**Who it is for**
- Factories that seal, glue, trim and handle light parts inside cabinets, cabs and car bodies.
- We sell through dealers, who install and service the machine with hand tools and a shop crane.

**Product**
- A six-axis industrial robot arm on its own floor stand. Drives and stop circuit are in a separate controller cabinet.
- Middle price: cost counts, but a stopped line costs our customers more.
- 200 a year.

**Work**
- Payload 20 kg, its centre up to 100 mm ahead of the tool face and 50 mm off its axis.
- Reach at least 2.2 m from swivel axis to wrist centre. At 1.8 m out, the wrist centre covers heights from 0.5 to 2.0 m.
- Swivel ±140°; roll ±200°, bend ±100°, tool ±360°.
- At least 100°/s in swivel, 80°/s in shoulder and elbow, 280°/s in each wrist axis.
- Repeats within ±0.5 mm.
- The wrist and the 900 mm of arm behind its centre pass through a 300 × 300 mm opening.

**Fit**
- Tool face to ISO 9409-1-63-4-M6.
- M20 floor anchors.
- Stand and its plugs within 1 × 1 m of floor.
- At most 1,400 kg, slung from a crane.
- Three-phase 200 V, 7.5 kW for the whole robot.
- 24 V and signal lines for a tool, up to the forearm.

**Surroundings and safety**
- IP54, 5 to 40 °C.
- ISO 10218-1. Every axis holds when power fails. Swivel, shoulder and elbow are stopped mechanically if control fails at full speed.

**Service**
- Any motor can be changed without taking the arm apart.
- Plugs on the stand cannot be swapped by mistake.
- Reference positions survive switch-off and routine service.

## Design

**What 20 kg asks of each axis**

The tool face lies 195 mm from the bend axis, so the load's centre is up to 299 mm away: 20 × 9.81 × 0.299 = 59 N m. The head, estimated at 12 kg and 0.1 m, adds 12 N m. The tool axis needs 20 × 9.81 × 0.05 = 10 N m. At the elbow, the load (363 N m), a 25 kg wrist (380 N m) and the forearm with its motors make about 1,100 N m on estimated masses.

**Through a 300 mm opening**

The natural place for wrist motors is at the wrist. But a suitable 110 mm servo is 282 mm long with brake and encoder, and the wrist is already 240 mm across. Three of them would also put 20 kg at the end of the arm, as much as the payload. So they sit at the elbow and drive through the forearm. That leaves a 136 mm tube, a 198 mm collar and a wrist of 240 × 197 mm. The slim part runs 1,093 mm back from the wrist centre.

**Lifting the forearm without carrying its drive**

The lower arm is 900 mm long and the forearm 1,550 mm. An elbow drive on the elbow would be simplest, but its reducer and motor weigh 69 kg, which adds 69 × 9.81 × 0.9 = 610 N m to the shoulder. Instead the drive stays on the turntable and turns a 266 mm crank. A push rod parallel to the lower arm tilts an equal lever on the elbow housing. The rod takes the forearm's moment to the elbow drive, and the shoulder holds only weight: (160 × 0.9 + 64 × 0.45) × 9.81 = 1,700 N m on estimated masses.

Both axes use an 18 N m motor and a 185:1 cycloidal reducer: 18 × 185 × 0.8 = 2,660 N m. At 3,000 rpm they give 97°/s.

The price is a linked range. The crank's buffer stops the forearm at 32° above level, and the elbow has its full range only when the lower arm leans 25° forward.

**The rod at its worst angle**

With the elbow folded, crank and lower arm stand 25° apart. The rod then carries 2,660 / (0.266 × sin 25°) = 24 kN at rated torque and 59 kN at peak. A ductile iron rod of 68 × 36 mm sees about 60 MPa, including the bending from its offset shank. Each eye runs on two preloaded taper roller bearings on a 40 mm pin, because play here would show at the tool.

The elbow pin stands out from one side of its housing, so that the rod can pass over its head. At peak its 80 mm journal sees 59,000 × 89 / (π × 80³ / 32) = 104 MPa at the root, and about 250 in the 1.5 mm radius. It is therefore 42CrMo4.

**Swivelling round the cables**

A motor on the swivel axis would block the way for the leads. The motor stands 200 mm off centre and drives a 32-tooth pinion, a 128-tooth gear and a hollow 35:1 reducer: 140:1 in all, 1,900 N m rated and 120°/s at 2,800 rpm. The reducer's own bearings carry the robot. With all 160 kg of forearm, wrist and load taken at the wrist centre, the tilt is 160 × 9.81 × 2.53 = 3,970 N m, against a rating of 8,800. A stop on the shoulder's front buffer briefly adds about 44,000 × 0.226 = 9,900 N m, so the reducer's momentary rating must be confirmed before release.

The leads hang in a free 1.6 m loop in the pedestal and rise through a steel tube, so the loop takes the twist.

**Three drives down one tube**

Roll, bend and tool drives run as concentric shafts: a 50 mm tube, a 35 mm tube and a 16 mm bar. They turn fast, and 50:1 strain wave units at the wrist slow them, so the shafts stay light. The units are rated 137, 76 and 39 N m.

A plain 16 mm bar over 1.18 m would whirl near 1,400 rpm, yet it must run at 2,550. A small bearing in a rubber ring halves the span and lifts the limit to about 5,000 rpm.

The motors stand 120 mm off the axis. Direct gears of the same ratio would need an 88 mm pinion running at up to 22 m/s. An idler in each train allows 49.5 mm pinions and 12 m/s, in oil. Aluminium and steel differ by about 0.4 mm over the forearm for 35 °C, so the shafts slide on long keys.

**Stopping after a control fault**

Two degrees past the swivel's range, a lug meets an aluminium cup with a 3 mm wall, which folds at about 65 kN over 21 mm. That takes 1,370 J. The brake takes another 660 J, which together matches the estimated 2,000 J at full reach. But a control fault can leave the brake released, and the cup alone is 630 J short. Before release it must be lengthened to fold over at least 2,000 / (65 − 23) = 48 mm, since a motor still driving at its peak of 4,800 N m pushes with 23 kN at the lug's 210 mm radius; with the same share of its wall folded, the cup grows by 44 mm, which costs 12 of the swivel's 20 spare degrees. A spent cup is changed through a window in the neck. Polyurethane buffers meet shoulder, crank and elbow. Squeezed by three tenths, they take the estimated 525 J of full speed. A motor still driving adds 6,600 / 0.15 × 0.015 = 660 J at the elbow, so before release they must be sized again for both. Roll, bend and tool axes have software limits only.

**Iron, aluminium and plate at 200 a year**

Sand casting suits the large hollow pieces: patterns are affordable at this volume, and ribs, bosses and cable ways come with the shape. It asks for draft, cores that can be cleaned out, and 3 mm to machine on seats. Ductile iron goes where rod or buffer forces act: turntable, cheeks, lower arm, crank, rod and elbow housing. Base and neck are grey iron. Forearm and wrist are A356, since their weight is paid for at the elbow and shoulder.

The pedestal is welded from S235 plate and faced after welding. Pins, spacers and short shafts are turned; the three long shafts are sawn from tube and bar, then turned and ground where other pieces fit. Gears are finish-hobbed from hardened and tempered 42CrMo4, so no later quench distorts the teeth. Motors, reducers, bearings, seals and mitre gears are bought.

**Leads and seals**

Each main motor has unbroken power and encoder leads from the stand. One wrapped bundle serves the wrist motors and the tool. It goes round the crank's hub behind a guard, hangs in a loop under the rod's eye and climbs the rod. Power and encoder connectors differ in shell size, keys and gender. Oil runs in the gear rooms of swivel and forearm, and grease in the arm reducers, pivots and wrist. Lip seals, O-rings and gaskets close them.

**Assembly and dealer service**

Pedestal and base come first, then the swivel reducer, the neck and a turntable already carrying both cheeks, lower arm and crank. Forearm and wrist are built on the bench and hung on the elbow pin, and then the rod is fitted. The swivel motor, connector panel and leads come last. Motors pull out with their pinions or input gears. The brakes are in the motors, so the arm must be propped first. The encoder battery draws out on its lead and is changed with the controller on. Four M16 threads take lifting eyes.

**Check against the brief**

The model still has the short swivel cup, buffers sized for full speed alone, and two tool plugs that are alike.

- Payload: not shown yet. The bend axis is tightest, at 71 of 76 N m on an estimated head. That must be weighed; if it takes over 17 N m, the bend reducer must be larger. A longer tool must be lighter.
- Reach: met, 2.53 m. Heights of 0.5 and 2.0 m at 1.8 m out: met, with the shoulder at 101 and 57° (−7 to 153°) and the elbow at 26 and 32° (−25 to 88°).
- Ranges: met; swivel ±160°, or ±148° with the longer cup, roll ±240°, bend ±120°, tool ±450°.
- Speeds: met for each axis moving alone; 120, 97 and 97°/s, then 320, 330 and 500°/s. The elbow's motor must also follow the shoulder, so these two cannot always run at full speed together.
- Repeatability: to be tested.
- Opening: met, 240 × 198 mm over 1,093 mm.
- Floor space: met, about 750 × 825 mm with plugs.
- Tool face and anchors: met; four M6 on 63 mm round a 40 mm recess, and eight 22 mm holes for M20.
- Mass: met on an estimate of 1,100 kg; to be weighed.
- Supply: 200 V met; 7.5 kW to be tested on real cycles. The motors add up to 14.1 kW, so they cannot all give full power at once.
- Tool lines: met, 24 V 2 A and signals. There is no air line; hoses must be tied outside.
- IP54 and temperature: to be tested.
- ISO 10218-1: missed by the swivel's stop as it stands, and not shown for the buffers; the rest to be tested. Every axis holds without power: the spring brakes give 35 × 185 = 6,475 N m at the shoulder, which needs 1,700, and 4 × 1.73 × 50 = 345 at the bend axis, which needs 71. The stopping energies are estimates.
- Motor change: met, with the arm propped and, for the two lower wrist motors, the gear case drained; that axis must then be set again with a gauge.
- Plugs: missed in part. Power and encoder plugs cannot be swapped, but the two tool plugs are alike. One of them and its socket must be of another shell size.
- Reference positions: met for switch-off (5 Ah at under 1 mA last over 5,000 h), a battery change, greasing and oil changes.
- Middle price: not costed. Six precision reducers are the risk, and must be priced before release.

design.py (build123d, millimetres) builds the pieces and their assembly, and ends with product, the parts list, where each made piece names the folder of its shop programs. Its other words: bodies: what moves as one, the first standing still; joins: how the copies of a body hold; joints: a tree, each at 0 in the pose drawn; after: joints that move first; loops: pins that close a linkage; couples: gears, screws, belts and cables; cables: drawn only; order: each copy with the way it comes from, and how far; show: about six seconds of the product at work; stands: false if it is held, hung or bolted down; mounted: what a wall, door or bench holds; yearly: how many are made in a year; spec: the ratings, loads, sizes and flows of such a product; drives: what moves each axis; tools: tool points with their payload; tolerances: datums, sizes and fits that matter, by piece. Part 1 of 5:

FILE: design.py
"""Six-axis industrial robot arm with a push-rod elbow, on a welded pedestal."""

import math
from functools import cache
from typing import NamedTuple

from build123d import *


# ---------------------------------------------------------------- axes and pose
BASE_TURN = 41  # the base against the arm's plane
SHOULDER_OUT, SHOULDER_Z = 150, 1145
LOWER_ARM, ARM_SLOPE = 900, 39  # shoulder to elbow, and its angle above level
RISE, PITCH = 100, 20  # elbow to the forearm's axis, and that axis above level
FOREARM, TOOL = 1550, 195  # elbow to wrist centre, wrist centre to tool flange
ROLL_TURN, BEND_TURN = 10, 20
LEVER, LEVER_DIP = 266, 11  # crank and elbow lever, and their angle below level

DRAFT, STOCK, EDGE = 1.2, 3, 0.5  # sand castings; lead-in chamfers and broken edges
SLIP, PLAY, TIGHT, CAP_FIT = 0.04, 0.14, 0.05, 0.09  # off a small pilot's diameter and a large one's; onto a pressed shaft and a pressed cap
FIT, SNUG, ROD_FIT, ELBOW_FIT = 0.011, 0.006, 0.02, 0.03  # interference of ball bearings, of the smallest ones, and of the taper rollers
TUBE_FIT, CONE_SLIP, END_PLAY = 0.03, 0.02, 0.1  # onto a pressed tube; off a pin under its sliding cones; at the second bearing of a pair
WARM_FIT = 0.03  # a C3 bearing or a stud in an aluminium casting, which stays tight when it is warm
SHANK_FIT, HEAD_SLIP = 0.02, 0.01  # a diamond pin's p6 shank and g6 head
SHIM = 0.5  # as drawn; each is picked to suit at assembly
THREAD = {3: 0.5, 4: 0.7, 5: 0.8, 6: 1, 8: 1.25, 10: 1.5, 12: 1.75, 16: 2}
CLEAR = {3: 3.4, 4: 4.5, 5: 5.5, 6: 6.6, 8: 9, 10: 11, 12: 13.5, 16: 17.5}
HEAD = {3: (5.5, 2.5), 4: (7, 3), 5: (8.5, 4), 6: (10, 5), 8: (13, 6), 10: (16, 8), 12: (18, 10), 16: (24, 14)}  # ISO 4762: across, key
SINK = {3: 6.5, 4: 8, 5: 10, 6: 11, 8: 15, 10: 18, 12: 20, 16: 26}
OIL_PLUG = (12, 1.5, 10)  # thread, pitch, length
UP = (Align.CENTER, Align.CENTER, Align.MIN)


def polar(r, angle, at=(0, 0)):
    return at[0] + r * math.cos(math.radians(angle)), at[1] + r * math.sin(math.radians(angle))


def circle_of(pcd, count, start=0, at=(0, 0)):
    return [polar(pcd / 2, start + 360 * k / count, at) for k in range(count)]


def mirrored(*points):
    """The points and their images about the x axis."""
    return [(x, side * y) for x, y in points for side in (1, -1)]


class Turned(NamedTuple):
    """A round piece: steps (diameter, up to z) outside and inside, both from z = start."""
    start: float
    outside: list
    inside: list = []
    edge: float = EDGE


class Bore(NamedTuple):
    """A round cut from top down to floor; cored: what is open before; seat: it fits, and has a lead-in."""
    d: float
    top: float
    floor: float
    cored: float = 0
    at: tuple = (0, 0)
    seat: bool = False


class Flat(NamedTuple):
    """A face milled over a rectangle, which is turned about the origin."""
    x0: float
    y0: float
    x1: float
    y1: float
    top: float
    floor: float
    turn: float = 0


class Holes(NamedTuple):
    """kind: "clear" or "tap" for screw size d, "ream" or "drill" at d; sink: depth of the counterbore; pitch: of a fine thread; mouth: its chamfer."""
    kind: str
    d: float
    at: list
    top: float
    depth: float
    sink: float = 0
    through: bool = False
    pitch: float = 0
    mouth: float = 0


class Slot(NamedTuple):
    """A keyway along x, from end to end."""
    x0: float
    x1: float
    width: float
    top: float
    floor: float


class Groove(NamedTuple):
    """A ring cut into a face, d across its middle; seat: what stands inside it is a pilot, with a lead-in."""
    d: float
    width: float
    top: float
    floor: float
    at: tuple = (0, 0)
    seat: bool = False


class Gear(NamedTuple):
    module: float
    teeth: int
    z0: float
    z1: float
    backlash: float = 0.15

    @property
    def tip(self):
        return self.module * (self.teeth + 2)

    def centres(self, mate):
        return self.module * (self.teeth + mate.teeth) / 2


class Unit(NamedTuple):
    """A hollow strain wave unit: its flange seats on z = 0 and its output looks up."""
    size: int
    torque: int
    od: float
    flange: float
    pcd: float
    screw: int
    body: float
    depth: float
    out_z: float
    length: float
    bore: float
    shaft: float
    out_d: float
    out_pcd: float
    out_screw: int
    in_d: float
    in_pcd: float
    in_screw: int
    grams: tuple

    @property
    def in_z(self):
        return self.out_z + 1 - self.length


class Ring(NamedTuple):
    """An O-ring in a face groove, which squeezes it by about a quarter; it lies against the outer wall."""
    bore: float
    cord: float
    width: float
    depth: float

    def groove(self, top, at=(0, 0), gap=0):
        return Groove(self.bore + 2 * self.cord - self.width, self.width, top, top - self.depth + gap, at)


class Taper(NamedTuple):
    """A taper roller bearing, ISO 355: the raceways' cones meet at apex, and the rollers lie middle from there."""
    bore: float
    across: float
    width: float
    cup: float
    cone: float
    corners: tuple
    roller: float
    count: int
    angle: float
    lean: float
    apex: float
    middle: float


TOP, UNDER = Plane.XY, Plane((0, 0, 0), (1, 0, 0), (0, 0, -1))  # seen from under, y and z change sign
FROM_X, FROM_MINUS_X = Plane((0, 0, 0), (0, 1, 0), (1, 0, 0)), Plane((0, 0, 0), (0, 1, 0), (-1, 0, 0))
FROM_Y, FROM_MINUS_Y = Plane((0, 0, 0), (1, 0, 0), (0, 1, 0)), Plane.XZ
END_ON_X, END_ON_MINUS_X = Plane((0, 0, 0), (0, 0, -1), (1, 0, 0)), Plane((0, 0, 0), (0, 0, 1), (-1, 0, 0))  # these keep their y
ALONG_Z = Plane((0, 0, 0), (0, 0, 1), (1, 0, 0))  # a shaft lying down, its keyways on top


def under(points):
    return [(x, -y) for x, y in points]


def facing(angle):
    """A round piece seen from the side, from this direction; y is its z."""
    return Plane((0, 0, 0), (*polar(1, angle + 90), 0), (*polar(1, angle), 0))


def gauge_hole(at, top):
    """Each axis has one on either side. A gauge with two pins drops into the pair at the axis's reference angle, where its encoder is set"""
    return Holes("ream", 6, [at], top, 6)


def oil_port(at, top, depth, through=True):
    """The thread for a taper plug, DIN 906"""
    return Holes("tap", OIL_PLUG[0], [at], top, depth, through=through, pitch=OIL_PLUG[1])


# ---------------------------------------------------------------- pedestal and base
OCTAGON, OCTAGON_SIDE = 360, 250  # half across flats, half of a long side
PLATE, PEDESTAL_Z, FACING = 25, 530, 2  # the top plate is faced after welding
TOP_PLATE = PLATE - FACING
DRUM_D, DRUM_WALL, DRUM_SEAM, SEAM_BEVEL = 660, 8, 1, 2
FOOT_OPENING, TOP_OPENING = 560, 480
ANCHORS = mirrored((300, 212), (212, 300), (-212, 300), (-300, 212))
ANCHOR_D, BASE_DOWELS = 22, [(264, 264), (-264, -264)]
CORNER_PAD_R, CORNER_PAD_Z, CORNER_SINK = 25, 572, 13
RIB_ANGLE, RIB_WIDTH, RIB_DEPTH, RIB_TOE, RIB_EDGE = 22, 50, 30, 445, 1
BAR_LENGTH, BAR_HEIGHT, BAR_THICK, BAR_HOLES = 440, 53, 15, [(-180, -26), (180, -26)]
BASE_PLATE_Z, RIM_Z, RIM_D, TROUGH_D = 560, 602, 680, 608
COLUMN_D, COLUMN_WALL, BASE_Z, BASE_LID = 532, 18, 685, 28
BAYS, BAY_WIDTH, BAY_DEPTH, BAY_Z = (-18, 54, 126, 198), 60, 9, 645  # recesses under the column's top band: their middles and width in degrees
PANEL_Y, BOX_WIDTH = -378, 304
PANEL_Z, PANEL_SIZE, PANEL_THICK = 612, (280, 128), 3
PANEL_OPENING, PANEL_GASKET, PANEL_GAP = (-118, 118, -46, 40), 2, 1.6  # the gasket is squeezed by a fifth
PANEL_SCREWS = mirrored((-128, 54), (0, 54), (128, 54))
EARTH_AT, EARTH_NOTCH = (-133, 24), 15  # the earth terminal lies on the casting, which is ground bare there, in a notch of the panel
PANEL_BOND, BASE_BOND, STUD_FLANGE = (-95, -32), (-90, -190), 0.8  # a lead earths a stud on the panel's back to the underside of the base's lid, on bare spots
# Power and encoders differ in shell, key and gender, so that neither plug enters the other's socket
BIG_SOCKETS, MID_SOCKETS, SMALL_SOCKETS = [(-88, 11)], [(-22, 11)], [(44, 11), (100, 11)]
BIG_SOCKET_D, MID_SOCKET_D, SMALL_SOCKET_D = 45, 40, 16
SOCKET_KEYS = {BIG_SOCKET_D: (90,), MID_SOCKET_D: (30, 150, 270), SMALL_SOCKET_D: (90,)}
SOCKET_RINGS = {d: Ring(d + 2, 1.5, 2, 1.15) for d in SOCKET_KEYS}
BATTERY_AT, BOARD_AT, BOARD_SIZE, BOARD_HOLES, STANDOFF = (-24, -32), (71, -28), (84, 30, 1.6), [(-37, 0), (37, 0)], (4.2, 8)
BATTERY_SIZE, BATTERY_FLANGE, BATTERY_HOLES = (68, 20, 54), (96, 30, 5), [(-42, 0), (42, 0)]
BATTERY_PLUG = (20, (12, 7), 6, 10)  # place on the pack's back, section, nose, grip. The pack is drawn out on 250 mm of lead and unplugged outside, with the controller on
BOARD_CORNER, BOARD_PLUGS = 2, (24, -24)  # battery in, encoders out

# ---------------------------------------------------------------- swivel, its inside
CARRIER_Z, CARRIER_D, CASE_D, CASE_FLANGE_D, REDUCER_TOP = 680, 260, 284, 347, 776
SWIVEL_FLANGE_Z = (700, 730)
CARRIER_SCREWS, CARRIER_SEAT, CASE_SCREWS = circle_of(200, 12, 15), 748, circle_of(318, 12, 7)
NECK_D, NECK_Z, NECK_PILOT = 524, (689, 755), 460
NECK_SCREWS, NECK_SINK = [polar(242, a) for a in (62, 72, 82, 160, 170, 180, 228, 248, 266, 353, 3, 14)], 6  # from above, where the deck is free
NECK_DOWEL_ANGLE, NECK_DRAIN, NECK_RIM_Z = 205, 96, 743
NECK_DOWEL = [polar(244, NECK_DOWEL_ANGLE)]
SWIVEL_MOTOR = (120, -160)
CENTRE_GEAR, SWIVEL_PINION = Gear(2.5, 128, 785, 809, 0.2), Gear(2.5, 32, 783, 812, 0.2)
CENTRE_BORE, CENTRE_SCREWS, SWIVEL_RATIO = 90, circle_of(112, 6), 35
TUBE_D, TUBE_SCREWS, TUBE_RING = 70, circle_of(92, 4, 45), Ring(78, 3, 5, 2.3)
LANES = [(30, 12, 0), (14, -7, -17), (14, -7, 17), (14, -18, 0), (7, 7, -21), (7, 7, 21), (7, -20, -12)]  # d, x, y in the tube: the wrist's bundle, and each main motor's power and encoder lead
ENTRY_SCREWS, ENTRY_R, ENTRY_THICK = [(-58, 0), (58, 0)], 43, 6
HARNESS_D, HARNESS_CLIP, HARNESS_TURN, LOOP_R, LOOP_Z = 54, (52, -142), 38, 105, 170  # the clamp under the base's lid, and the loop that hangs from it in the pedestal
# Each stop's foot is sunk in a pocket, which takes the blow. Two degrees past the swivel's range the moving lug meets a soft cup on the fixed one, which folds
# at about 65 kN over 21 mm; with the brake's work that is the 2000 J of full speed at full reach. A spent cup is changed through the window in the neck.
STOP_RADIUS, STOP_ANGLES, STOP_FOOT, STOP_SCREWS = 210, (128, 38), (100, 45, 12), [(-37, 0), (37, 0)]  # on the base and on the neck
STOP_LUG, STOP_WEDGE, CRUSH_CUP = (28, 42), 9, Turned(0, [(40, 38)], [(0, 4), (34, 38)])
WINDOW_ANGLE, WINDOW_WIDTH, WINDOW_COVER, WINDOW_SCREW_ANGLE = 118, 80, (26, 692, 734, 1), 11  # the cover: degrees, from z, to z, thickness

# ---------------------------------------------------------------- turntable
TABLE_R, TABLE_REAR, TABLE_WALL = 364, 430, 12
DECK_Z, DECK, CHAMBER_DECK, PAD_Z, GEAR_BOX_Z = 870, 16, 30, 875, 1035
GEAR_BOX = (28, 277, -64)  # its front, rear and inner side
FENCE = [(-142, 943), (-66, 943), (-14, GEAR_BOX_Z)]  # the top of the wall round the cable well
SIDE_PADS, SIDE_PAD_WIDTH, SIDE_HOLES_Z, PANEL_STEP_Z = (48, 256), 36, (1010, 935), 862
TOWER, TOWER_Z = (140, 272, 96, 228), 1272  # x from, x to, y from, y to
BUTTRESSES = (TOWER[2] + 24, TOWER[3] - 24)
BOX_COVER, BOX_COVER_SCREWS, BOX_HOLE_D = (148, 164, 3), mirrored((-63, 71), (63, 71)), 25  # over the hole that lets the core's sand out of the gear box
LIFT_EYES, LIFT_BOSS = [(335, -130), (250, 285)], (56, 14)  # the robot is slung from four M16 eye bolts, here and on top of the cheeks
BUFFER_BOSS, BUNDLE_Z, CLIP_POST = 76, -48, (32, 938)  # the bundle's plane is the crank's; diameter and top of the post for its clamp
# Over the gear chamber the deck is thicker, and ribs run under it, down to just above the centre gear
DECK_RIBS, DECK_RIB, DECK_RIB_Z = ((-210, -88, 74), (-112, 78, 178)), 20, 820  # at these x and y
DECK_FILLER = (200, -20)  # the oil stands half way up the centre gear, and is gauged through this hole
DRAINS = [(-85, -275), (365, -60), (320, 234), (110, 300), (-310, 45)]  # they also hold it on the router

# ---------------------------------------------------------------- shoulder: z runs outward from each reducer's output face
NEAR_Y, FAR_Y = 28, 105  # the output faces
RING_D, RECESS_D = 340, 306
CHEEK_Z, CHEEK_SEAT, CHEEK_LEG = (52, 143), 82, (78, 124)
CHEEK_LUG = (50, 176)  # half width and top of the lug on the ring
FOOT_DROP, FOOT_THICK, CABLE_WAY = SHOULDER_Z - PAD_Z, 40, (-48, 48, -222, -180)
FOOT_SCREWS, FOOT_DOWELS = [(-123, 107), (123, 107), (-112, 174), (112, 174), (0, 38)], [(-84, 176), (84, 176)]  # x, z
MAIN_FLANGE_D, MAIN_BODY_D, MAIN_OUT_D, MAIN_RATIO = 295, 255, 215, 185
MAIN_SCREWS = circle_of(275, 16)
HUB_SCREWS, HUB_SEAT = [polar(90, a + k) for a in (0, 120, 240) for k in (-30, -10, 10, 30)], 92  # through the reducer, so that it is changed from outside
CHEEK_TOOLING = [(-100, -195), (100, -195)]  # holes that hold it on the router
ADAPTER_Z, MOTOR_TWIST = (107, 136), -15
ADAPTER_NIPPLE, ADAPTER_VENT = polar(98, MOTOR_TWIST - 90), polar(98, MOTOR_TWIST + 90)
SPIGOT, SPIGOT_GAP, ADAPTER_RING = 5, 0.1, Ring(230, 3, 5, 2.3)
MOTOR_SIZE, MOTOR_LENGTH, MOTOR_FLANGE, MOTOR_PILOT, MOTOR_SHAFT = 174, 222, 18, 114.3, (35, 70)
MOTOR_SCREWS, MOTOR_CAP = circle_of(200, 4, 45), (104, 50)
MOTOR_RING, SMALL_RING = Ring(125, 3, 5, 2.3), Ring(100, 2, 3, 1.5)

# ---------------------------------------------------------------- lower arm, crank and rod: z runs toward the near side
ARM_Z, ARM_PARTING, ARM_WALL = (-190, -72), -96, 9
ARM_EDGES, ARM_KNEE, ARM_NECK = (-44, 138), 700, 68  # back and front edge from the line of the pins, where the front turns in, and both edges at the eye
ARM_FLARE = 810  # the back edge runs straight under the elbow's buffer, and turns out to the eye here
HUB_R, HUB_Z, EYE_R = 148, -153, 84
ARM_LUG = (50, 195, 64)  # angle ahead of the arm, reach, width
COVER_AT, COVER_D, CORE_HOLE_D = (604, 48), 120, 84
COVER_SCREWS = circle_of(102, 4, 45, COVER_AT)
ARM_PAD = (100, 275, 0, 95)  # a low rounded pad that runs out of the hub
ARM_TOOLING = [(106, 148), COVER_AT]  # two holes that hold it on the router
CRANK_Z, CRANK_R = (-66, -NEAR_Y), 114
ROD_EYE, ROD_EDGES, ROD_THICK, ROD_HALF = 50, (-50, 18), 36, 26.5
BUNDLE_D, SIGNAL_D, CLIP_LEG = 30, 18, 9
CLIP_HOLES = [(300, -26), (580, -34)]  # the first clamp holds the bundle on the rod's back edge, clear of the cheek when the elbow is stretched
CRANK_CLIP, HOUSING_CLIP, MOTOR_CLIP_Z = (146, -50), (84, 102), 150
# Where the rod closes on the reducer, the bundle lies round the crank's hub, out of the rod's plane, and is clamped behind a guard
GUARD_R, GUARD_ANGLES, GUARD_Z, GUARD_CLIP = 172, (46, 100), (-31, -23), (160, 56)  # the clamp's radius and angle
ROD_BEARING = Taper(40, 68, 19, 14.5, 19, (1, 1), 6.6, 22, 13.856, 12.358, -114.304, 126.157)  # 32008
ELBOW_BEARING = Taper(80, 125, 29, 22, 29, (1.5, 1.5), 10.6, 26, 15.642, 14.189, -189.071, 209.08)  # 32016
ROD_SEATS, ELBOW_SEATS = (1, 5), (-115, -159)
PIN_SEAT, PIN_HEAD, PIN_BOSS, PIN_ROOT = 52, (86, 13), 92, 0.8  # a rod pin is pressed in and bolted by its head
PIN_SCREWS, ROD_END_SCREWS, ELBOW_END_SCREWS = circle_of(68, 6), circle_of(24, 3), circle_of(52, 3)
ROD_NIPPLE_Z, ELBOW_VENT_Z = -16, -89  # each lies between seal and bearing
ROD_BORE, ELBOW_BORE = ROD_BEARING.across - ROD_FIT, ELBOW_BEARING.across - ELBOW_FIT
LEVER_AT = polar(LEVER, PITCH - LEVER_DIP)
ELBOW_SCREWS, ELBOW_NIPPLE = circle_of(116, 8), (44, 0)
ELBOW_SEAL, ELBOW_HEAD, ELBOW_HEAD_Z, ELBOW_BOSS, ELBOW_ROOT = (90, 125, 12), (140, 16), -38, 160, 1.5  # the pin's head is sunk, and the rod passes over it
HOUSING_Z, HOUSING_ROOT, HOUSING_PARTING = (-66, -28), 100, -47
SHOULDER_RANGE, ELBOW_RANGE, OVERRUN, CRANK_STOP = (-7, 153), (-25, 88), 1, -23  # from the pose as drawn, how far beyond that the buffers are met, and the crank's lowest angle
# An overrun at full speed brings 525 J. That squeezes a buffer by three tenths: with 44 kN on the turntable, and with 70 kN at the elbow
BUFFER, ELBOW_BUFFER, BUFFER_STUD, ELBOW_BUFFER_Z = (63, 80, 10), (80, 50, 12), 18, -120  # across, height, stud
ARM_STRIKES, CRANK_STRIKE = [(226, ARM_EDGES[1], -130), (319, ARM_EDGES[0], -153)], (300, -72, -57)  # where they meet the lower arm's front and back, and the crank's shoe
STOP_REACHES, POST_END, POST_ROOT = (130, 150), -162, 10  # how far down the lower arm's front and back the elbow's buffers meet it
SQUEEZE_TURN, HEAD_ROOM = 7, 2  # how far the elbow folds on into its buffer; a notch in the lower arm's edge then leaves this room round the head of the crank's pin
POST_BACKS = [[(52, -44), (52, 44)], [(27, -44), (34, -20), (62, 6), (62, 66)]]  # from their faces; the rear post goes round the rod pin's head
POST_RIB, POST_RIB_END = [(-170, 96, 4), (60, 96), (176, 26, 4), (190, 52, 4), (68, 124), (-170, 124, 4)], -108  # it joins the posts, over the lower arm's eye

# ---------------------------------------------------------------- forearm: z runs rearward from the motors' flanges, x to the far side
ROOT = 275  # the elbow to those flanges
PLATE_Z, APEX_Z = (-20, 0), ROOT - FOREARM  # the motor plate is cut from 25 mm and faced on both sides
CASE_BAND, PLATE_PROUD = -44, 2.5  # the gear case's flange and the motor plate stand proud
CASE_PORT_Z = -56  # it is drained below, and filled from above by measure, up to the shafts
CASE_R, CASE_MOUTH_D, LOBE_R, GEAR_CENTRES, MOTOR_SPREAD = 102, 163, 67, 120, 68
MOTOR_ANGLES = [180 + k * MOTOR_SPREAD for k in (-1, 0, 1)]  # roll, bend, flange
WRIST_MOTORS = [polar(GEAR_CENTRES, angle) for angle in MOTOR_ANGLES]
PLATE_SCREWS, THROUGH_SCREWS, SUNK_SCREWS = mirrored((19, 116), (-138, 68), (-114, 102)), [(80, 46)], [(91, 8), (87, -28)]  # beside the housing's flange, through it, and under it
PLATE_DOWELS = [(58, 72), (-126, -85)]
# The housing's flange reaches between the motors and out to the far side, and is screwed to the plate from behind in three rows
ROOT_FLANGE, ROOT_TONGUE, ROOT_EAR, ROOT_RIB = 28, (-55, 50), (104, -69, 80), 20  # thickness; reach and half width; reach and edges; the rib behind the tongue
ROOT_SCREWS, ROOT_DOWELS = [*mirrored((-38, 33), (6, 33)), (83, 66), (83, -55)], [(38, y) for y in (-55, 55)]
PLATE_EARS = (15, 19)  # the plate's radii round the last two screws; the lower one clears the lower arm when the elbow's buffer is squeezed
CONE = [(-62, 1, 0), (-86, 0.92, 26), (-110, 0.74, 23), (-134, 0.48, 15), (-158, 0.2, 6)]  # z, how much of the flare is left, and the degrees by which the valleys between the lobes curve inward
CONE_END, TUBE_OD, TUBE_WALL, CASE_WALL = -182, 136, 7, 12
COLLAR_D, COLLAR_Z, ROLL_SEAT = 198, (APEX_Z + 188, APEX_Z + 284), APEX_Z + 217
TUBE_BOSSES, BOSS_TOP = mirrored((-310, 40), (-435, 40)), 75  # z, x: mounting bosses above and below
TIE_BOSS, TIE_Z = (-918, -40), -798  # the near one of a pair
SMALL_SIZE, SMALL_LENGTH, SMALL_FLANGE, SMALL_PILOT, SMALL_SHAFT = 110, 168, 12, 95, (19, 35)
SMALL_SCREWS, SMALL_BRAKE, SMALL_CAP = circle_of(115, 4, 45), (98, 238), (82, 44)
# Idlers bridge the way from the motors to the shafts, and keep the gears small: at top speed the teeth run at 11.9, 12.3 and 11.4 m/s, in oil
SHAFT_GEARS = [Gear(1.5, 57, z, z + 12, 0.08) for z in (-69, -53, -37)]  # roll, bend, flange
WRIST_PINIONS = [g._replace(teeth=33, z0=g.z0 - 1, z1=g.z1 + 1) for g in SHAFT_GEARS]
IDLER, IDLER_SHANK, PILLAR_D = Gear(1.5, 35, 11, 25, 0.08), (12, 12), 32  # from the face that its stud is pressed into; the shank's diameter and length
IDLER_SEATS = [(polar(g.centres(IDLER), angle), g.z0 - 1 - IDLER.z0) for g, angle in zip(SHAFT_GEARS, MOTOR_ANGLES)]
# Lip seals (shaft, outside, width) keep the oil from the tube: in the web, in the roll gear and in the bend gear; a cap shuts the flange gear's bore. All keyways lie on the dry side
CASE_SEALS, CASE_SEALS_Z, BORE_CAP = [(60, 80, 8), (45, 62, 8), (25, 40, 7)], (-117, -78, -48), (16, 4)
WEB_Z, WEB_HUB_Z, WEB_HUB_D = (-112, -102), (-121, -91), 112
CASE_MOUTH_Z, FEED_RIB = -50, 18  # a rib inside the gear case feeds the web's hub from the gate
PINION_FLOOR, PINION_BACK = -38, -6
# Each shaft is fast at the wrist and slides on a long key in its gear, so the forearm can grow with heat
STEADY_Z = -640  # a bearing in the bend shaft halves the flange shaft's span: it would whirl at 5000 rpm, and runs at 2550 at most
STEADY_RING = Turned(-1, [(24.4, 5)], [(20, 0), (20.9, 4), (20, 5)], 0.4)  # rubber round that bearing, squeezed by a seventh: it takes up the scatter of the tube's bore
SOCKET_X = (174, 214)  # the bend shaft's seat in its spindle
ROLL_JOURNAL, BEND_JOURNAL = 47, 32
ROLL_SHAFT = Turned(ROLL_SEAT + 50, [(ROLL_JOURNAL + TUBE_FIT, ROLL_SEAT + 86), (50, -121), (ROLL_JOURNAL - SLIP, -88)], [(40, -88)], 0.3)
BEND_SHAFT = Turned(APEX_Z + SOCKET_X[0], [(BEND_JOURNAL + TUBE_FIT, APEX_Z + SOCKET_X[1] + 2), (35, -89), (BEND_JOURNAL - SLIP, -59)], [(24, -59)], 0.3)
FLANGE_SHAFT = Turned(APEX_Z + 11, [(12 + SNUG, APEX_Z + 34), (16, STEADY_Z), (15 + SNUG, STEADY_Z + 8), (15 - SLIP, -61), (12 - SLIP, -26)], edge=0.3)
ROLL_KEYS, BEND_KEYS, FLANGE_KEYS = (ROLL_SEAT + 65, -103), (APEX_Z + 198, -73), (-42,)
KEY, LONG_KEY, KEY_SUNK = (4, 4, 10), (4, 4, 25), {ROLL_JOURNAL: 2.2, BEND_JOURNAL: 2.2, 30: 2.5, 12: 2.5}

# ---------------------------------------------------------------- wrist: x runs rearward from its centre, z to the near side
ROLL_UNIT = Unit(40, 137, 175, 14, 158, 6, 140, 40, 30, 79, 46, 55, 118, 88, 6, 64, 55, 4, (5400, 1600, 700))
BEND_UNIT = Unit(32, 76, 147, 11, 132, 5, 115, 32.5, 25, 65.5, 36, 44, 97, 72, 5, 54, 45, 4, (3060, 900, 400))
FLANGE_UNIT = Unit(25, 39, 115, 9, 102, 4, 90, 27.5, 21, 55.5, 29, 35, 76, 57, 4, 42, 35.5, 3, (1450, 430, 200))
WRIST_RATIO = 50
NECK_OD, WRIST_FLANGE_D, WRIST_FLANGE_X, WRIST_SCREWS = 95, 138, (163, 173), [polar(61, a + k) for a in (0, 180) for k in (-24, 0, 24)]
LOBE_D, BEND_SEAT, WRIST_CHEEK_Z = 196, -92.5, (-132, -94.5)
HEAD_D, HEAD_X, FLANGE_SEAT = 160, (-185, -102), -160
SIDE_SHAFT, SIDE_R, SIDE_Z, SIDE_FLOOR = -96, (74, 55), (51, 100), 70
SIDE_GEARS = [IDLER._replace(teeth=teeth, z0=83, z1=93) for teeth in (36, 22)]  # with an idler between them: 7.2 m/s at top speed
# Lip seals shut the wrist's grease rooms: at the trunnion, on a thin hard sleeve, and round the bend spindle and the flange shaft
TRUNNION_SEAL, SPINDLE_SEAL, INNER_SEAL, WEAR_SLEEVE = (60, 75, 8), (33, 45, 7), (16, 22, 4), (0.25, 8)  # the sleeve's wall and width
SIDE_SCREWS = mirrored(polar(67.5, 30), polar(67.5, 100), polar(49, 75, (SIDE_SHAFT, 0)), polar(49, 150, (SIDE_SHAFT, 0)))
GASKET, GASKET_SEAT, GASKET_LAND, SIDE_COVER = 1, 0.8, 3.5, 8  # the gasket lies in a recess of the cover, which squeezes it by a fifth
CHEEK_SCREWS, CHEEK_DOWELS = mirrored((-118, 26), (-142, 26)), [(-114, 0), (-146, 0)]
BIG_MITRE, SMALL_MITRE = (2, 28, 10, 44), (1.5, 20, 6, 28)  # module, teeth, face, back from the apex
NECK_BORE, NECK_FLOOR, ROLL_SPIGOT = 72, 114, 3  # the seat of the bend spindle's cartridge
BODY_PORTS, HEAD_PORTS = [(0, 0, 48)], [(0, 78, 71), (-123, 0, 73)]  # x, z, seat: each grease room has a nipple above and a vent below
PORT_SINK = 5
MITRE_PIN, MITRE_SCREW, CARTRIDGE_D, CARTRIDGE_SCREWS = 23, 38, 36, circle_of(48, 4, 45)
TOOL_SCREWS = [p for k, p in enumerate(circle_of(FLANGE_UNIT.out_pcd, 12, 15)) if k % 3 != 1]
TOOL_HOLES, TOOL_PIN = circle_of(63, 4, 45), polar(31.5, 180)  # ISO 9409-1-63-4-M6
POINTER_LENGTH, POINTER_SUNK, FLANGE_TURN = 60, 7, 45  # a stud in one of those holes, for teaching
BALL = {"6204": (20, 47, 14, 106), "6702": (15, 21, 4, 4), "6812": (60, 78, 10, 105), "6901": (12, 24, 6, 11), "6904": (20, 37, 9, 37),
        "6906": (30, 47, 9, 50), "6907": (35, 55, 10, 75), "6909": (45, 68, 12, 130), "6912": (60, 85, 13, 192)}  # bore, outside, width, grams


# ================================================================ features that many pieces share
def corners(spec):
    """The half section (r, z) of a turned piece, outside upward and inside downward, with its outer corners chamfered."""
    def side(steps):
        levels = [spec.start] + [z for _, z in steps]
        return [(d / 2, z) for (d, _), low, high in zip(steps, levels, levels[1:]) for z in (low, high)]
    ring = side(spec.outside) + side(spec.inside or [(0, spec.outside[-1][1])])[::-1]
    points = []
    for a, b, c in zip(ring[-1:] + ring, ring, ring[1:] + ring[:1]):
        before, after = Vector(a) - Vector(b), Vector(c) - Vector(b)
        size = min(spec.edge, before.length / 2.5, after.length / 2.5)
        if after.cross(before).Z > 0 and b[0] > 0:
            points += [(b[0] + way.X * size, b[1] + way.Y * size) for way in (before.normalized(), after.normalized())]
        else:
            points.append(b)
    return points


def spun(points, plane=Plane.XY, mode=Mode.ADD):
    """Revolves a half section (r, z) about the plane's normal."""
    with BuildSketch(Plane(plane.origin, plane.x_dir, -plane.y_dir)) as half:
        Polygon(*points, align=None)
    return revolve(half.sketch, Axis(plane.origin, plane.z_dir), mode=mode)


def barrel(d, z0, z1, at=((0, 0),), plane=Plane.XY, mode=Mode.ADD):
    with Locations(*[plane.location * Pos(x, y, min(z0, z1)) for x, y in at]):
        Cylinder(d / 2, abs(z1 - z0), align=UP, mode=mode)


def block(x0, x1, y0, y1, z0, z1, mode=Mode.ADD):
    with Locations(((x0 + x1) / 2, (y0 + y1) / 2, (z0 + z1) / 2)):
        Box(abs(x1 - x0), abs(y1 - y0), abs(z1 - z0), mode=mode)


def outline(points, radius=0):
    """A polygon as a sketch; a third number rounds that corner."""
    with BuildSketch() as sketch:
        Polygon(*[p[:2] for p in points], align=None)
        for p in points:
            if size := p[2] if len(p) > 2 else radius:
                fillet(sketch.vertices().sort_by_distance((*p[:2], 0))[0], size)
    face = sketch.sketch.face()
    return face if face.normal_at().Z > 0 else -face


def oblong(x0, x1, y0, y1, radius):
    return outline([(x0, y0), (x1, y0), (x1, y1), (x0, y1)], radius)


def disc(d, at=(0, 0)):
    return Face(Wire.make_circle(d / 2, Plane((*at, 0))))


def hull(*circles, hollows=None):
    """The band round circles (x, y, r) that are listed anticlockwise; hollows: the degrees by which it curves inward after each."""
    ways, hollows = [], hollows or [0] * len(circles)
    for (x0, y0, r0), (x1, y1, r1) in zip(circles, circles[1:] + circles[:1]):
        ways.append(math.degrees(math.atan2(y1 - y0, x1 - x0) - math.acos((r0 - r1) / math.hypot(x1 - x0, y1 - y0))))
    edges = []
    for k, (x, y, r) in enumerate(circles):
        a, b, (nx, ny, nr) = ways[k - 1] - hollows[k - 1], ways[k] + hollows[k], circles[(k + 1) % len(circles)]
        start, end = polar(r, b, (x, y)), polar(nr, ways[k] - hollows[k], (nx, ny))
        middle = polar(math.dist(start, end) / 2 / math.cos(math.radians(hollows[k] / 2)), ways[k] + 90 + hollows[k] / 2, start)
        edges += [Edge.make_three_point_arc(*(polar(r, t, (x, y)) for t in (a, a + (b - a) % 360 / 2, b))),
                  Edge.make_three_point_arc(start, middle, end) if hollows[k] else Edge.make_line(start, end)]
    return Face(Wire(edges))


def raised(face, z0, z1, plane=Plane.XY, taper=0, mode=Mode.ADD):
    """Extrudes an outline from z0 to z1 over the plane; with taper it narrows on the way."""
    placed = plane.location * Pos(0, 0, z0) * face
    return extrude(placed if z1 > z0 else -placed, abs(z1 - z0), taper=taper, mode=mode)


def drafted(face, z0, parting, z1, plane=Plane.XY, radius=0, mode=Mode.ADD):
    """An outline that narrows both ways from the parting, with rounded edges at its ends."""
    with BuildPart() as body:
        for end in (z0, z1):
            if end != parting:
                raised(face, parting, end, taper=DRAFT)
                if radius:
                    fillet(body.edges().group_by(Axis.Z)[-1 if end > parting else 0], radius)
    return add(plane.location * body.part, mode=mode)


def pad(x0, x1, y0, y1, z, plane=Plane.XY, mode=Mode.ADD):
    """What lies beyond a face at z that is drafted both ways from y = 0; as a cut, it gives a casting's end its draft."""
    lean = math.tan(math.radians(DRAFT))
    ridge = outline([(y0, z + y0 * lean), (0, z), (y1, z - y1 * lean), (y1, z + 40), (y0, z + 40)])
    return raised(ridge, x0, x1, Plane(plane.origin, plane.y_dir, plane.x_dir), mode=mode)


def machined(sides):
    """Cuts the faces, seats and holes that are listed for each side of a piece."""
    for plane, cuts in sides:
        for c in cuts:
            if isinstance(c, Bore):
                lead = [(c.d / 2, c.top - EDGE), (c.d / 2 + EDGE, c.top)] if c.seat else [(c.d / 2, c.top)]
                spun([(0, c.floor), (c.d / 2, c.floor), *lead, (0, c.top)], Plane(plane.location * Pos(*c.at)), Mode.SUBTRACT)
            elif isinstance(c, Flat):
                raised(Rot(0, 0, c.turn) * oblong(c.x0, c.x1, c.y0, c.y1, 10), c.floor, c.top, plane, mode=Mode.SUBTRACT)
            elif isinstance(c, Slot):
                raised(hull((c.x0 + c.width / 2, 0, c.width / 2), (c.x1 - c.width / 2, 0, c.width / 2)), c.floor, c.top + 1, plane, mode=Mode.SUBTRACT)
            elif isinstance(c, Groove):
                r0, r1 = (c.d - c.width) / 2, (c.d + c.width) / 2
                lead = [(r0 - EDGE, c.top), (r0, c.top - EDGE)] if c.seat else [(r0, c.top)]
                spun([(r0, c.floor), (r1, c.floor), (r1, c.top), *lead], Plane(plane.location * Pos(*c.at)), Mode.SUBTRACT)
            else:
                barrel(CLEAR[c.d] if c.kind == "clear" else c.d, c.top - c.depth, c.top + 1, c.at, plane, Mode.SUBTRACT)
                if c.sink:
                    barrel(SINK[c.d], c.top - c.sink, c.top + 1, c.at, plane, Mode.SUBTRACT)
                if c.mouth:
                    with Locations(*[plane.location * Pos(x, y, c.top - c.mouth) for x, y in c.at]):
                        Cone(opening_d(c) / 2, opening_d(c) / 2 + c.mouth, c.mouth, align=UP, mode=Mode.SUBTRACT)
                if c.kind == "tap" and not c.through:
                    barrel(pilot(c), c.top - drilled(c), c.top, c.at, plane, Mode.SUBTRACT)


def opening_d(holes):
    return SINK[holes.d] if holes.sink else holes.d


def pilot(holes):
    """The drill that goes before a tap or a reamer."""
    if holes.pitch:
        return holes.d - holes.pitch
    return {8: 6.8, 12: 10.2}.get(holes.d, holes.d - THREAD[holes.d]) if holes.kind == "tap" else holes.d - (0.2 if holes.d < 13 else 0.5)


def drilled(holes):
    return holes.depth + (2 * THREAD[holes.d] if holes.kind == "tap" else 1)


def toothed(gear):
    """Cuts the gaps of 20 degree involute teeth; a tooth's middle lies on +x."""
    m, pitch, angle = gear.module, gear.module * gear.teeth / 2, math.radians(20)
    base, root, tip = pitch * math.cos(angle), pitch - 1.25 * m, pitch + 1.1 * m

    def gap(r):
        a = math.acos(min(base / r, 1))
        return math.degrees((math.pi * m + 2 * gear.backlash) / (4 * pitch) - (math.tan(angle) - angle) + math.tan(a) - a)
    with BuildSketch(Plane.XY.offset(gear.z0)) as gaps:
        with BuildLine():
            left, right = ([polar(r, side * gap(r)) for r in (root, pitch, tip)] for side in (1, -1))
            ThreePointArc(*left)
            ThreePointArc(*right)
            Line(left[0], right[0])
            Line(left[2], right[2])
        make_face()
    one = extrude(gaps.sketch, gear.z1 - gear.z0, dir=(0, 0, 1), mode=Mode.PRIVATE)
    add([Rot(0, 0, (k + 0.5) * 360 / gear.teeth) * one for k in range(gear.teeth)], mode=Mode.SUBTRACT)


def keyway(width, reach, z0, z1):
    block(0, reach, -width / 2, width / 2, z0, z1, Mode.SUBTRACT)


def turned(spec, sides=(), gear=None, key=None):
    with BuildPart() as piece:
        spun(corners(spec))
        machined(sides)
        if gear:
            toothed(gear)
        if key:
            keyway(*key)
    return piece.part


def cast(blank, cores, sides):
    with BuildPart() as piece:
        add(blank)
        if cores:
            add(cores, mode=Mode.SUBTRACT)
        machined(sides)
    return piece.part


def plate(face, z0, thickness, sides=()):
    with BuildPart() as piece:
        raised(face, z0, z0 + thickness)
        machined(sides)
    return piece.part


def face_at(part, level, axis=Axis.Z):
    """The widest flat face at this level."""
    return max(part.faces().filter_by(axis).filter_by_position(axis, level - 0.01, level + 0.01), key=lambda face: face.outer_wire().length)


def rims(face, opening=False):
    """Its outline, and that of its largest opening."""
    return [face.outer_wire(), *face.inner_wires().sort_by(SortBy.LENGTH, reverse=True)[:opening]]


def broken(part, *levels, size=EDGE, opening=False, axis=Axis.Z):
    """Chamfers the cut edges that a hand meets, round the faces at these levels."""
    with BuildPart() as piece:
        add(part)
        for level in levels:
            chamfer([edge for rim in rims(face_at(piece.part, level, axis), opening) for edge in rim.edges()], size)
    return piece.part


# ================================================================ pedestal
def octagon(half=OCTAGON, side=OCTAGON_SIDE, radius=6):
    return outline([(half, side), (side, half), (-side, half), (-half, side), (-half, -side), (-side, -half), (side, -half), (half, -side)], radius)


def foot_plate_flat():
    return (octagon() - disc(FOOT_OPENING)).face()


FOOT_PLATE_CUTS = [(TOP, [Holes("drill", ANCHOR_D, ANCHORS, PLATE, PLATE, through=True, mouth=EDGE)])]


def make_foot_plate():
    return broken(plate(foot_plate_flat(), 0, PLATE, FOOT_PLATE_CUTS), 0, PLATE, opening=True)


def top_plate_flat():
    return (octagon() - disc(TOP_OPENING)).face()


TOP_PLATE_CUTS = [(TOP, [Holes("tap", 16, ANCHORS, TOP_PLATE, TOP_PLATE, through=True), Holes("ream", 12, BASE_DOWELS, TOP_PLATE, 16)]),
                  (UNDER, [Holes("drill", 16, under(ANCHORS), 0, EDGE, mouth=EDGE)])]


def make_top_plate():
    return broken(plate(top_plate_flat(), 0, TOP_PLATE, TOP_PLATE_CUTS), 0, TOP_PLATE, opening=True)


DRUM_HEIGHT = PEDESTAL_Z - PLATE - TOP_PLATE


def make_drum():
    with BuildPart() as drum:
        barrel(DRUM_D, 0, DRUM_HEIGHT)
        barrel(DRUM_D - 2 * DRUM_WALL, 0, DRUM_HEIGHT, mode=Mode.SUBTRACT)
        block(-DRUM_SEAM / 2, DRUM_SEAM / 2, 0, DRUM_D, 0, DRUM_HEIGHT, Mode.SUBTRACT)
        chamfer(drum.edges().filter_by(Axis.Z).group_by(Axis.Y)[-1], SEAM_BEVEL)  # the weld fills this groove
    return drum.part


def pedestal_rib_flat():
    """Radius and height; the toe steps over the foot plate's edge."""
    inner, top, step = DRUM_D / 2, PEDESTAL_Z - TOP_PLATE, 402
    return outline([(inner, PLATE), (step, PLATE), (step, 0), (RIB_TOE, 0), (RIB_TOE, 45, 10), (inner + RIB_DEPTH, 160, 30), (inner + RIB_DEPTH, top), (inner, top)])


def make_pedestal_rib():
    return broken(plate(pedestal_rib_flat(), 0, RIB_WIDTH), 0, RIB_WIDTH, size=RIB_EDGE)


def side_bar_flat():
    return oblong(-BAR_LENGTH / 2, BAR_LENGTH / 2, -BAR_HEIGHT, 0, 3)


SIDE_BAR_CUTS = [(TOP, [Holes("tap", 10, BAR_HOLES, BAR_THICK, BAR_THICK, through=True)])]


def make_side_bar():
    return broken(plate(side_bar_flat(), 0, BAR_THICK, SIDE_BAR_CUTS), 0, BAR_THICK)


# ================================================================ base
BASE_PARTING = PEDESTAL_Z - STOCK


@cache
def base_blank():
    with BuildPart() as blank:
        raised(octagon(OCTAGON - 4, OCTAGON_SIDE - 2, 14), BASE_PARTING, BASE_PLATE_Z, taper=DRAFT)
        fillet(blank.edges().group_by(Axis.Z)[-1], 4)
        with BuildSketch(Plane.XZ):  # rim, trough and column
            add(outline([(0, 550), (RIM_D / 2 + 12, 550), (RIM_D / 2 + 12, BASE_PLATE_Z - 1), (RIM_D / 2 + 2, BASE_PLATE_Z + 3, 6), (RIM_D / 2, RIM_Z, 6), (TROUGH_D / 2, RIM_Z, 6),
                         (TROUGH_D / 2 - 2, BASE_PLATE_Z + 2, 8), (COLUMN_D / 2 + 2, BASE_PLATE_Z + 2, 8), (COLUMN_D / 2 - 1, BASE_Z + STOCK), (0, BASE_Z + STOCK)]))
        revolve(axis=Axis.Z)
        drafted(oblong(-BOX_WIDTH / 2 - 3, BOX_WIDTH / 2 + 3, PANEL_Y - 5, -150, 10), BASE_PARTING, BASE_PARTING, BASE_Z - 1, radius=6)
        for turn in range(0, 360, 90):
            drafted(Rot(0, 0, turn) * hull(*((*p, CORNER_PAD_R) for p in ANCHORS[:3:2])), BASE_PLATE_Z - 5, BASE_PLATE_Z - 5, CORNER_PAD_Z, radius=4)
    return blank.part


@cache
def base_cores():
    """The room under the lid and behind the panel, with a print below and one in front; and the bays, with their prints in the trough."""
    room_top, opening = BASE_Z - BASE_LID, Pos(0, PANEL_Z) * oblong(*PANEL_OPENING, 10)
    with BuildPart() as core:
        drafted(disc(COLUMN_D - 2 * COLUMN_WALL), BASE_PARTING - 40, BASE_PARTING, room_top - STOCK, radius=10)
        raised(oblong(-BOX_WIDTH / 2 - 12, BOX_WIDTH / 2 + 12, PANEL_Y - 60, PANEL_Y + 4, 2), BASE_PARTING, BASE_Z + 12, taper=DRAFT)
        block(-200, 200, PANEL_Y, PANEL_Y + 5, BASE_PARTING, BASE_Z + 20, Mode.SUBTRACT)
        raised(opening, 200, -PANEL_Y + 1, Plane.XZ)
        raised(disc(TUBE_D - 2 * STOCK), BASE_Z - 50, BASE_Z + 25, taper=DRAFT)
    r, floor = COLUMN_D / 2, BASE_PLATE_Z + 1
    with BuildPart() as bay:
        with BuildSketch(Plane.XZ):
            add(outline([(r - BAY_DEPTH, floor, 4), (r + 24, floor), (r + 22, BAY_Z), (r - BAY_DEPTH, BAY_Z, 4)]))
        revolve(axis=Axis.Z)
        raised(outline([(0, 0), polar(2 * r, 180 - BAY_WIDTH / 2), polar(2 * r, 180 + BAY_WIDTH / 2)]), floor, BAY_Z, taper=DRAFT, mode=Mode.INTERSECT)
    return [core.part, *(Rot(0, 0, angle - 180) * bay.part for angle in BAYS)]


def stop_place(angle):
    """Its x runs along the swivel's circle, and its y inward."""
    return Rot(0, 0, angle) * Pos(STOP_RADIUS, 0) * Rot(0, 0, 90)


def stop_pocket(angle, face):
    length, width, depth = STOP_FOOT
    return Flat(STOP_RADIUS - width / 2 - 10, -(length + PLAY) / 2, STOP_RADIUS + width / 2 + 10, (length + PLAY) / 2, face + 0.5, face - depth, angle)


BASE_STOP, NECK_STOP = ([tuple((stop_place(angle) * Pos(*p)).position)[:2] for p in STOP_SCREWS] for angle in STOP_ANGLES)
LID_Z = BASE_Z - BASE_LID - STOCK  # its underside, as cast
BASE_CUTS = [
    (UNDER, [Flat(-385, -385, 385, 410, -BASE_PARTING + 1, -PEDESTAL_Z), Holes("ream", 12, under(BASE_DOWELS), -PEDESTAL_Z, 16)]),
    (UNDER, [Bore(230, -BASE_Z + BASE_LID + STOCK + 1, -BASE_Z + BASE_LID, 56), TUBE_RING.groove(-BASE_Z + BASE_LID),
             Holes("tap", 5, TUBE_SCREWS, -BASE_Z + BASE_LID, 10), Holes("tap", 6, under([HARNESS_CLIP, BASE_BOND]), -LID_Z, 14)]),
    (TOP, [Bore(COLUMN_D + 24, BASE_Z + STOCK + 1, BASE_Z, 56), Bore(CARRIER_D, BASE_Z, CARRIER_Z, 56, seat=True), Bore(TUBE_D, CARRIER_Z, BASE_Z - BASE_LID - 1, 60, seat=True),
           stop_pocket(STOP_ANGLES[0], BASE_Z), Holes("tap", 12, CARRIER_SCREWS, CARRIER_Z, 23, through=True), Holes("clear", 12, BASE_STOP, BASE_Z - STOP_FOOT[2], 20, through=True)]),
    (TOP, [Holes("clear", 16, ANCHORS, CORNER_PAD_Z, CORNER_PAD_Z - PEDESTAL_Z, CORNER_SINK, True)]),
    (FROM_MINUS_Y, [Holes("tap", 6, [(x, PANEL_Z + y) for x, y in [*PANEL_SCREWS, EARTH_AT]], -PANEL_Y, 14)]),
    (facing(90), [gauge_hole((0, BASE_Z - 14), COLUMN_D / 2 - 0.5)])]


def make_base():
    return broken(cast(base_blank(), base_cores(), BASE_CUTS), PEDESTAL_Z)


BATTERY_SCREWS = [(BATTERY_AT[0] + x, BATTERY_AT[1] + y) for x, y in BATTERY_HOLES]
STANDOFFS = [(BOARD_AT[0] + x, BOARD_AT[1] + y) for x, y in BOARD_HOLES]


def panel_outline():
    (w, h), (x, y), half = PANEL_SIZE, EARTH_AT, EARTH_NOTCH / 2
    return oblong(-w / 2, w / 2, -h / 2, h / 2, 5) - oblong(-w, x + half, y - half, y + half, 3)


def battery_outline(size, play=0):
    x, y = size[0] / 2 + play, size[1] / 2 + play
    return oblong(-x, x, -y, y, 4)


def connector_panel_flat():
    holes = [(CLEAR[6], PANEL_SCREWS), (BIG_SOCKET_D + 0.4, BIG_SOCKETS), (MID_SOCKET_D + 0.4, MID_SOCKETS), (SMALL_SOCKET_D + 0.4, SMALL_SOCKETS), (STANDOFF[0], STANDOFFS)]
    return (panel_outline() - [Pos(*BATTERY_AT) * battery_outline(BATTERY_SIZE, 0.8), *(disc(d, p) for d, points in holes for p in points)]).face()


PANEL_CUTS = [(TOP, [Holes("tap", 4, BATTERY_SCREWS, PANEL_THICK, PANEL_THICK, through=True)])]


def make_connector_panel():
    return plate(connector_panel_flat(), 0, PANEL_THICK, PANEL_CUTS)


def battery_gasket_flat():
    return (battery_outline(BATTERY_FLANGE) - [battery_outline(BATTERY_SIZE, 0.5), *(disc(CLEAR[4], p) for p in BATTERY_HOLES)]).face()


def make_battery_gasket():
    return plate(battery_gasket_flat(), 0, PANEL_GASKET)


def panel_gasket_flat():
    return (panel_outline() - [oblong(*PANEL_OPENING, 10), *(disc(CLEAR[6], p) for p in PANEL_SCREWS)]).face()


def make_panel_gasket():
    return plate(panel_gasket_flat(), 0, PANEL_GASKET)


def make_battery_board():  # keeps the encoders counting while the supply is off
    w, h, thickness = BOARD_SIZE
    return plate((oblong(-w / 2, w / 2, -h / 2, h / 2, BOARD_CORNER) - [disc(3.2, p) for p in BOARD_HOLES]).face(), 0, thickness)


TUBE_FOOT = BASE_Z - BASE_LID
CABLE_TUBE = Turned(TUBE_FOOT - 8, [(104, TUBE_FOOT), (TUBE_D - PLAY, DECK_Z - 2)], [(60, DECK_Z - 2)], 1.5)
CABLE_TUBE_CUTS = [(UNDER, [Holes("clear", 5, TUBE_SCREWS, 8 - TUBE_FOOT, 8, through=True)])]


def make_cable_tube():
    return turned(CABLE_TUBE, CABLE_TUBE_CUTS)

STOP_FACES = [Plane(Rot(0, 0, turn) * Pos(STOP_LUG[0] / 2, 0, (SWIVEL_FLANGE_Z[1] - BASE_Z) / 2) * Rot(0, 90, 0)) for turn in (STOP_WEDGE, 180 - STOP_WEDGE)]
STOP_BLOCK_CUTS = [(TOP, [Flat(STOP_LUG[0] / 2, -46, 70, 46, STOP_LUG[1] + 0.5, 0, turn) for turn in (STOP_WEDGE, 180 - STOP_WEDGE)]),
                   (UNDER, [Holes("tap", 12, STOP_SCREWS, STOP_FOOT[2], STOP_FOOT[2], through=True)]), *((face, [Holes("tap", 6, [(0, 0)], 0, 10)]) for face in STOP_FACES)]


def make_stop_block():
    length, width, sunk = STOP_FOOT
    with BuildPart() as stop:
        block(-length / 2, length / 2, -width / 2, width / 2, -sunk, STOP_LUG[1])
        machined(STOP_BLOCK_CUTS)
    return stop.part


CUP_FLOOR = CRUSH_CUP.inside[0][1]
CRUSH_CUP_CUTS = [(UNDER, [Holes("clear", 6, [(0, 0)], 0, CUP_FLOOR, through=True)])]


def make_crush_cup():
    return turned(CRUSH_CUP, CRUSH_CUP_CUTS)


# ================================================================ neck and turntable
@cache
def neck_blank():
    low, high = NECK_Z
    seat, r = SWIVEL_FLANGE_Z[1] - STOCK, NECK_D / 2
    with BuildPart() as blank:
        spun([(CASE_D / 2 - STOCK - 1, seat), (r - 9, seat), (r - 7.5, low), (r - 0.8, low), (r, seat), (r - 0.8, high + 4 + STOCK), (CASE_D / 2 - STOCK, high + 4 + STOCK)])
        raised(Rot(0, 0, WINDOW_ANGLE) * oblong(r - 30, r + 30, -WINDOW_WIDTH / 2, WINDOW_WIDTH / 2, 0), low, seat, taper=DRAFT, mode=Mode.SUBTRACT)
    return blank.part


NECK_SEAT = SWIVEL_FLANGE_Z[1]
WINDOW_SCREW_Z = sum(WINDOW_COVER[1:3]) / 2 + 6
WINDOW_SCREWS = [facing(WINDOW_ANGLE + side * WINDOW_SCREW_ANGLE) for side in (1, -1)]
NECK_CUTS = [
    (UNDER, [Bore(NECK_PILOT - 20, -NECK_SEAT + STOCK + 1, -NECK_SEAT, 270)]),
    (UNDER, [Groove(NECK_PILOT + 8, 36, -NECK_SEAT + STOCK + 1, -NECK_SEAT), Bore(CASE_D, -NECK_SEAT, -NECK_Z[1] - 7.5, 274, seat=True), stop_pocket(-STOP_ANGLES[1], -NECK_SEAT)]),
    (TOP, [Bore(NECK_PILOT + 6, NECK_Z[1] + 5 + STOCK, NECK_Z[1] + 4, 270)]),
    (TOP, [Groove(NECK_PILOT + 42, 40, NECK_Z[1] + 5 + STOCK, NECK_Z[1] + 4), Groove(NECK_PILOT - PLAY + 40, 40, NECK_Z[1] + 4, NECK_Z[1], seat=True),
           Bore(BALL["6204"][1] - FIT, NECK_Z[1] + 4, NECK_Z[1] - 10, at=SWIVEL_MOTOR, seat=True), Bore(36, NECK_Z[1] - 10, NECK_Z[1] - 12, at=SWIVEL_MOTOR),
           Holes("clear", 12, CASE_SCREWS, NECK_Z[1] + 4, 29, through=True), Holes("tap", 12, NECK_SCREWS, NECK_Z[1], 25, through=True),
           Holes("ream", 10, NECK_DOWEL, NECK_Z[1], 14), Holes("clear", 12, NECK_STOP, NECK_Z[1] + 4, 17, through=True),
           Holes("drill", 10, [polar(215, NECK_DRAIN)], NECK_Z[1] + 4, 21)]),  # the oil drains from the floor through the rim
    (facing(NECK_DRAIN), [oil_port((0, NECK_RIM_Z), NECK_D / 2, 13, False), Holes("drill", 8, [(0, NECK_RIM_Z)], NECK_D / 2, 46)]),
    *((side, [Holes("tap", 5, [(0, WINDOW_SCREW_Z)], NECK_D / 2, 9, through=True)]) for side in WINDOW_SCREWS),
    (facing(180), [gauge_hole((0, NECK_RIM_Z), NECK_D / 2)])]


def make_neck():
    return cast(neck_blank(), None, NECK_CUTS)


def make_window_cover():
    arc, low, high, thick = WINDOW_COVER
    with BuildPart() as cover:
        with BuildSketch(Plane.XZ.rotated((0, 0, WINDOW_ANGLE - arc / 2))):
            add(oblong(NECK_D / 2, NECK_D / 2 + thick, low, high, 0))
        revolve(axis=Axis.Z, revolution_arc=arc)
        machined([(side, [Holes("clear", 5, [(0, WINDOW_SCREW_Z)], NECK_D / 2 + thick, 2 * thick, through=True)]) for side in WINDOW_SCREWS])
    return cover.part


TABLE_PARTING = NECK_Z[1] - STOCK


def table_plan(inset=0):
    """Round in front, flat at the gear box, and squarer under the far cheek."""
    r, rear, corner = TABLE_R - inset, GEAR_BOX[1] + 4 - inset * 0.6, 120 - inset
    with BuildSketch() as plan:
        with BuildLine():
            RadiusArc((-r, 0), (0, -r), -r)
            Line((0, -r), (rear, -r))
            ThreePointArc((rear, -r), (TABLE_REAR - inset, 0), (rear, r))
            Line((rear, r), (corner - r, r))
            RadiusArc((corner - r, r), (-r, r - corner), -corner)
            Line((-r, r - corner), (-r, 0))
        make_face()
        ends = plan.vertices().group_by(Axis.X)[-1].sort_by(Axis.Y)
        fillet(ends[1], 140 - inset)
        fillet(ends[0], 10)
    return plan.sketch.face()


def on_deck(points, far):
    """Places (x, z) of a cheek's foot, as they lie on the deck."""
    return [(-SHOULDER_OUT - x, FAR_Y + z) if far else (-SHOULDER_OUT + x, NEAR_Y - z) for x, z in points]


DECK_SCREWS, DECK_DOWELS = (on_deck(p, False) + on_deck(p, True) for p in (FOOT_SCREWS, FOOT_DOWELS))
DECK_SEAT = DECK_Z - CHAMBER_DECK - 2
DECK_PADS = [(-SHOULDER_OUT - 138, -SHOULDER_OUT + 138, *ys) for ys in ((NEAR_Y - 190, NEAR_Y - 76), (FAR_Y + 76, FAR_Y + 190))]
DECK_PADS += [(-SHOULDER_OUT - 46, -SHOULDER_OUT + 46, *ys) for ys in ((NEAR_Y - 100, NEAR_Y - 20), (FAR_Y + 20, FAR_Y + 100))]
SKIRT_HOLE = Plane((407, -148, 812), (0, 0, 1), (*polar(1, -17), 0))
BOX_FACE = Plane(Pos(sum(SIDE_PADS) / 2, 10 - TABLE_R, PANEL_STEP_Z) * Rot(90 - DRAFT, 0, 0) * Pos(0, BOX_COVER[1] / 2 + 4))
SIDE = Pos(-SHOULDER_OUT, 0, SHOULDER_Z) * Plane.XZ.location
DECK_CLIP = (-SHOULDER_OUT, BUNDLE_D / 2 + CLIP_LEG - BUNDLE_Z)


def buffer_seat(angle, x, y, z):
    """Where a buffer stands, if a link at this angle meets it with its edge at (x, y, z)."""
    return Plane(SIDE * Rot(0, 0, angle) * Pos(x, y, z) * Rot(math.copysign(90, y), 0, 0) * Pos(0, 0, -BUFFER[1]))


POST_TOPS = [buffer_seat(ARM_SLOPE + SHOULDER_RANGE[1] + OVERRUN, *ARM_STRIKES[0]), buffer_seat(CRANK_STOP, *CRANK_STRIKE)]
REAR_STOP = buffer_seat(ARM_SLOPE + SHOULDER_RANGE[0] - OVERRUN, *ARM_STRIKES[1])


def post(top):
    """It stands upright on the deck, and its top leans."""
    with BuildPart() as column:
        raised(disc(BUFFER_BOSS, tuple(top.origin)[:2]), DECK_Z - 8, top.origin.Z + 20, taper=DRAFT)
        split(bisect_by=top, keep=Keep.BOTTOM)
    return column.part
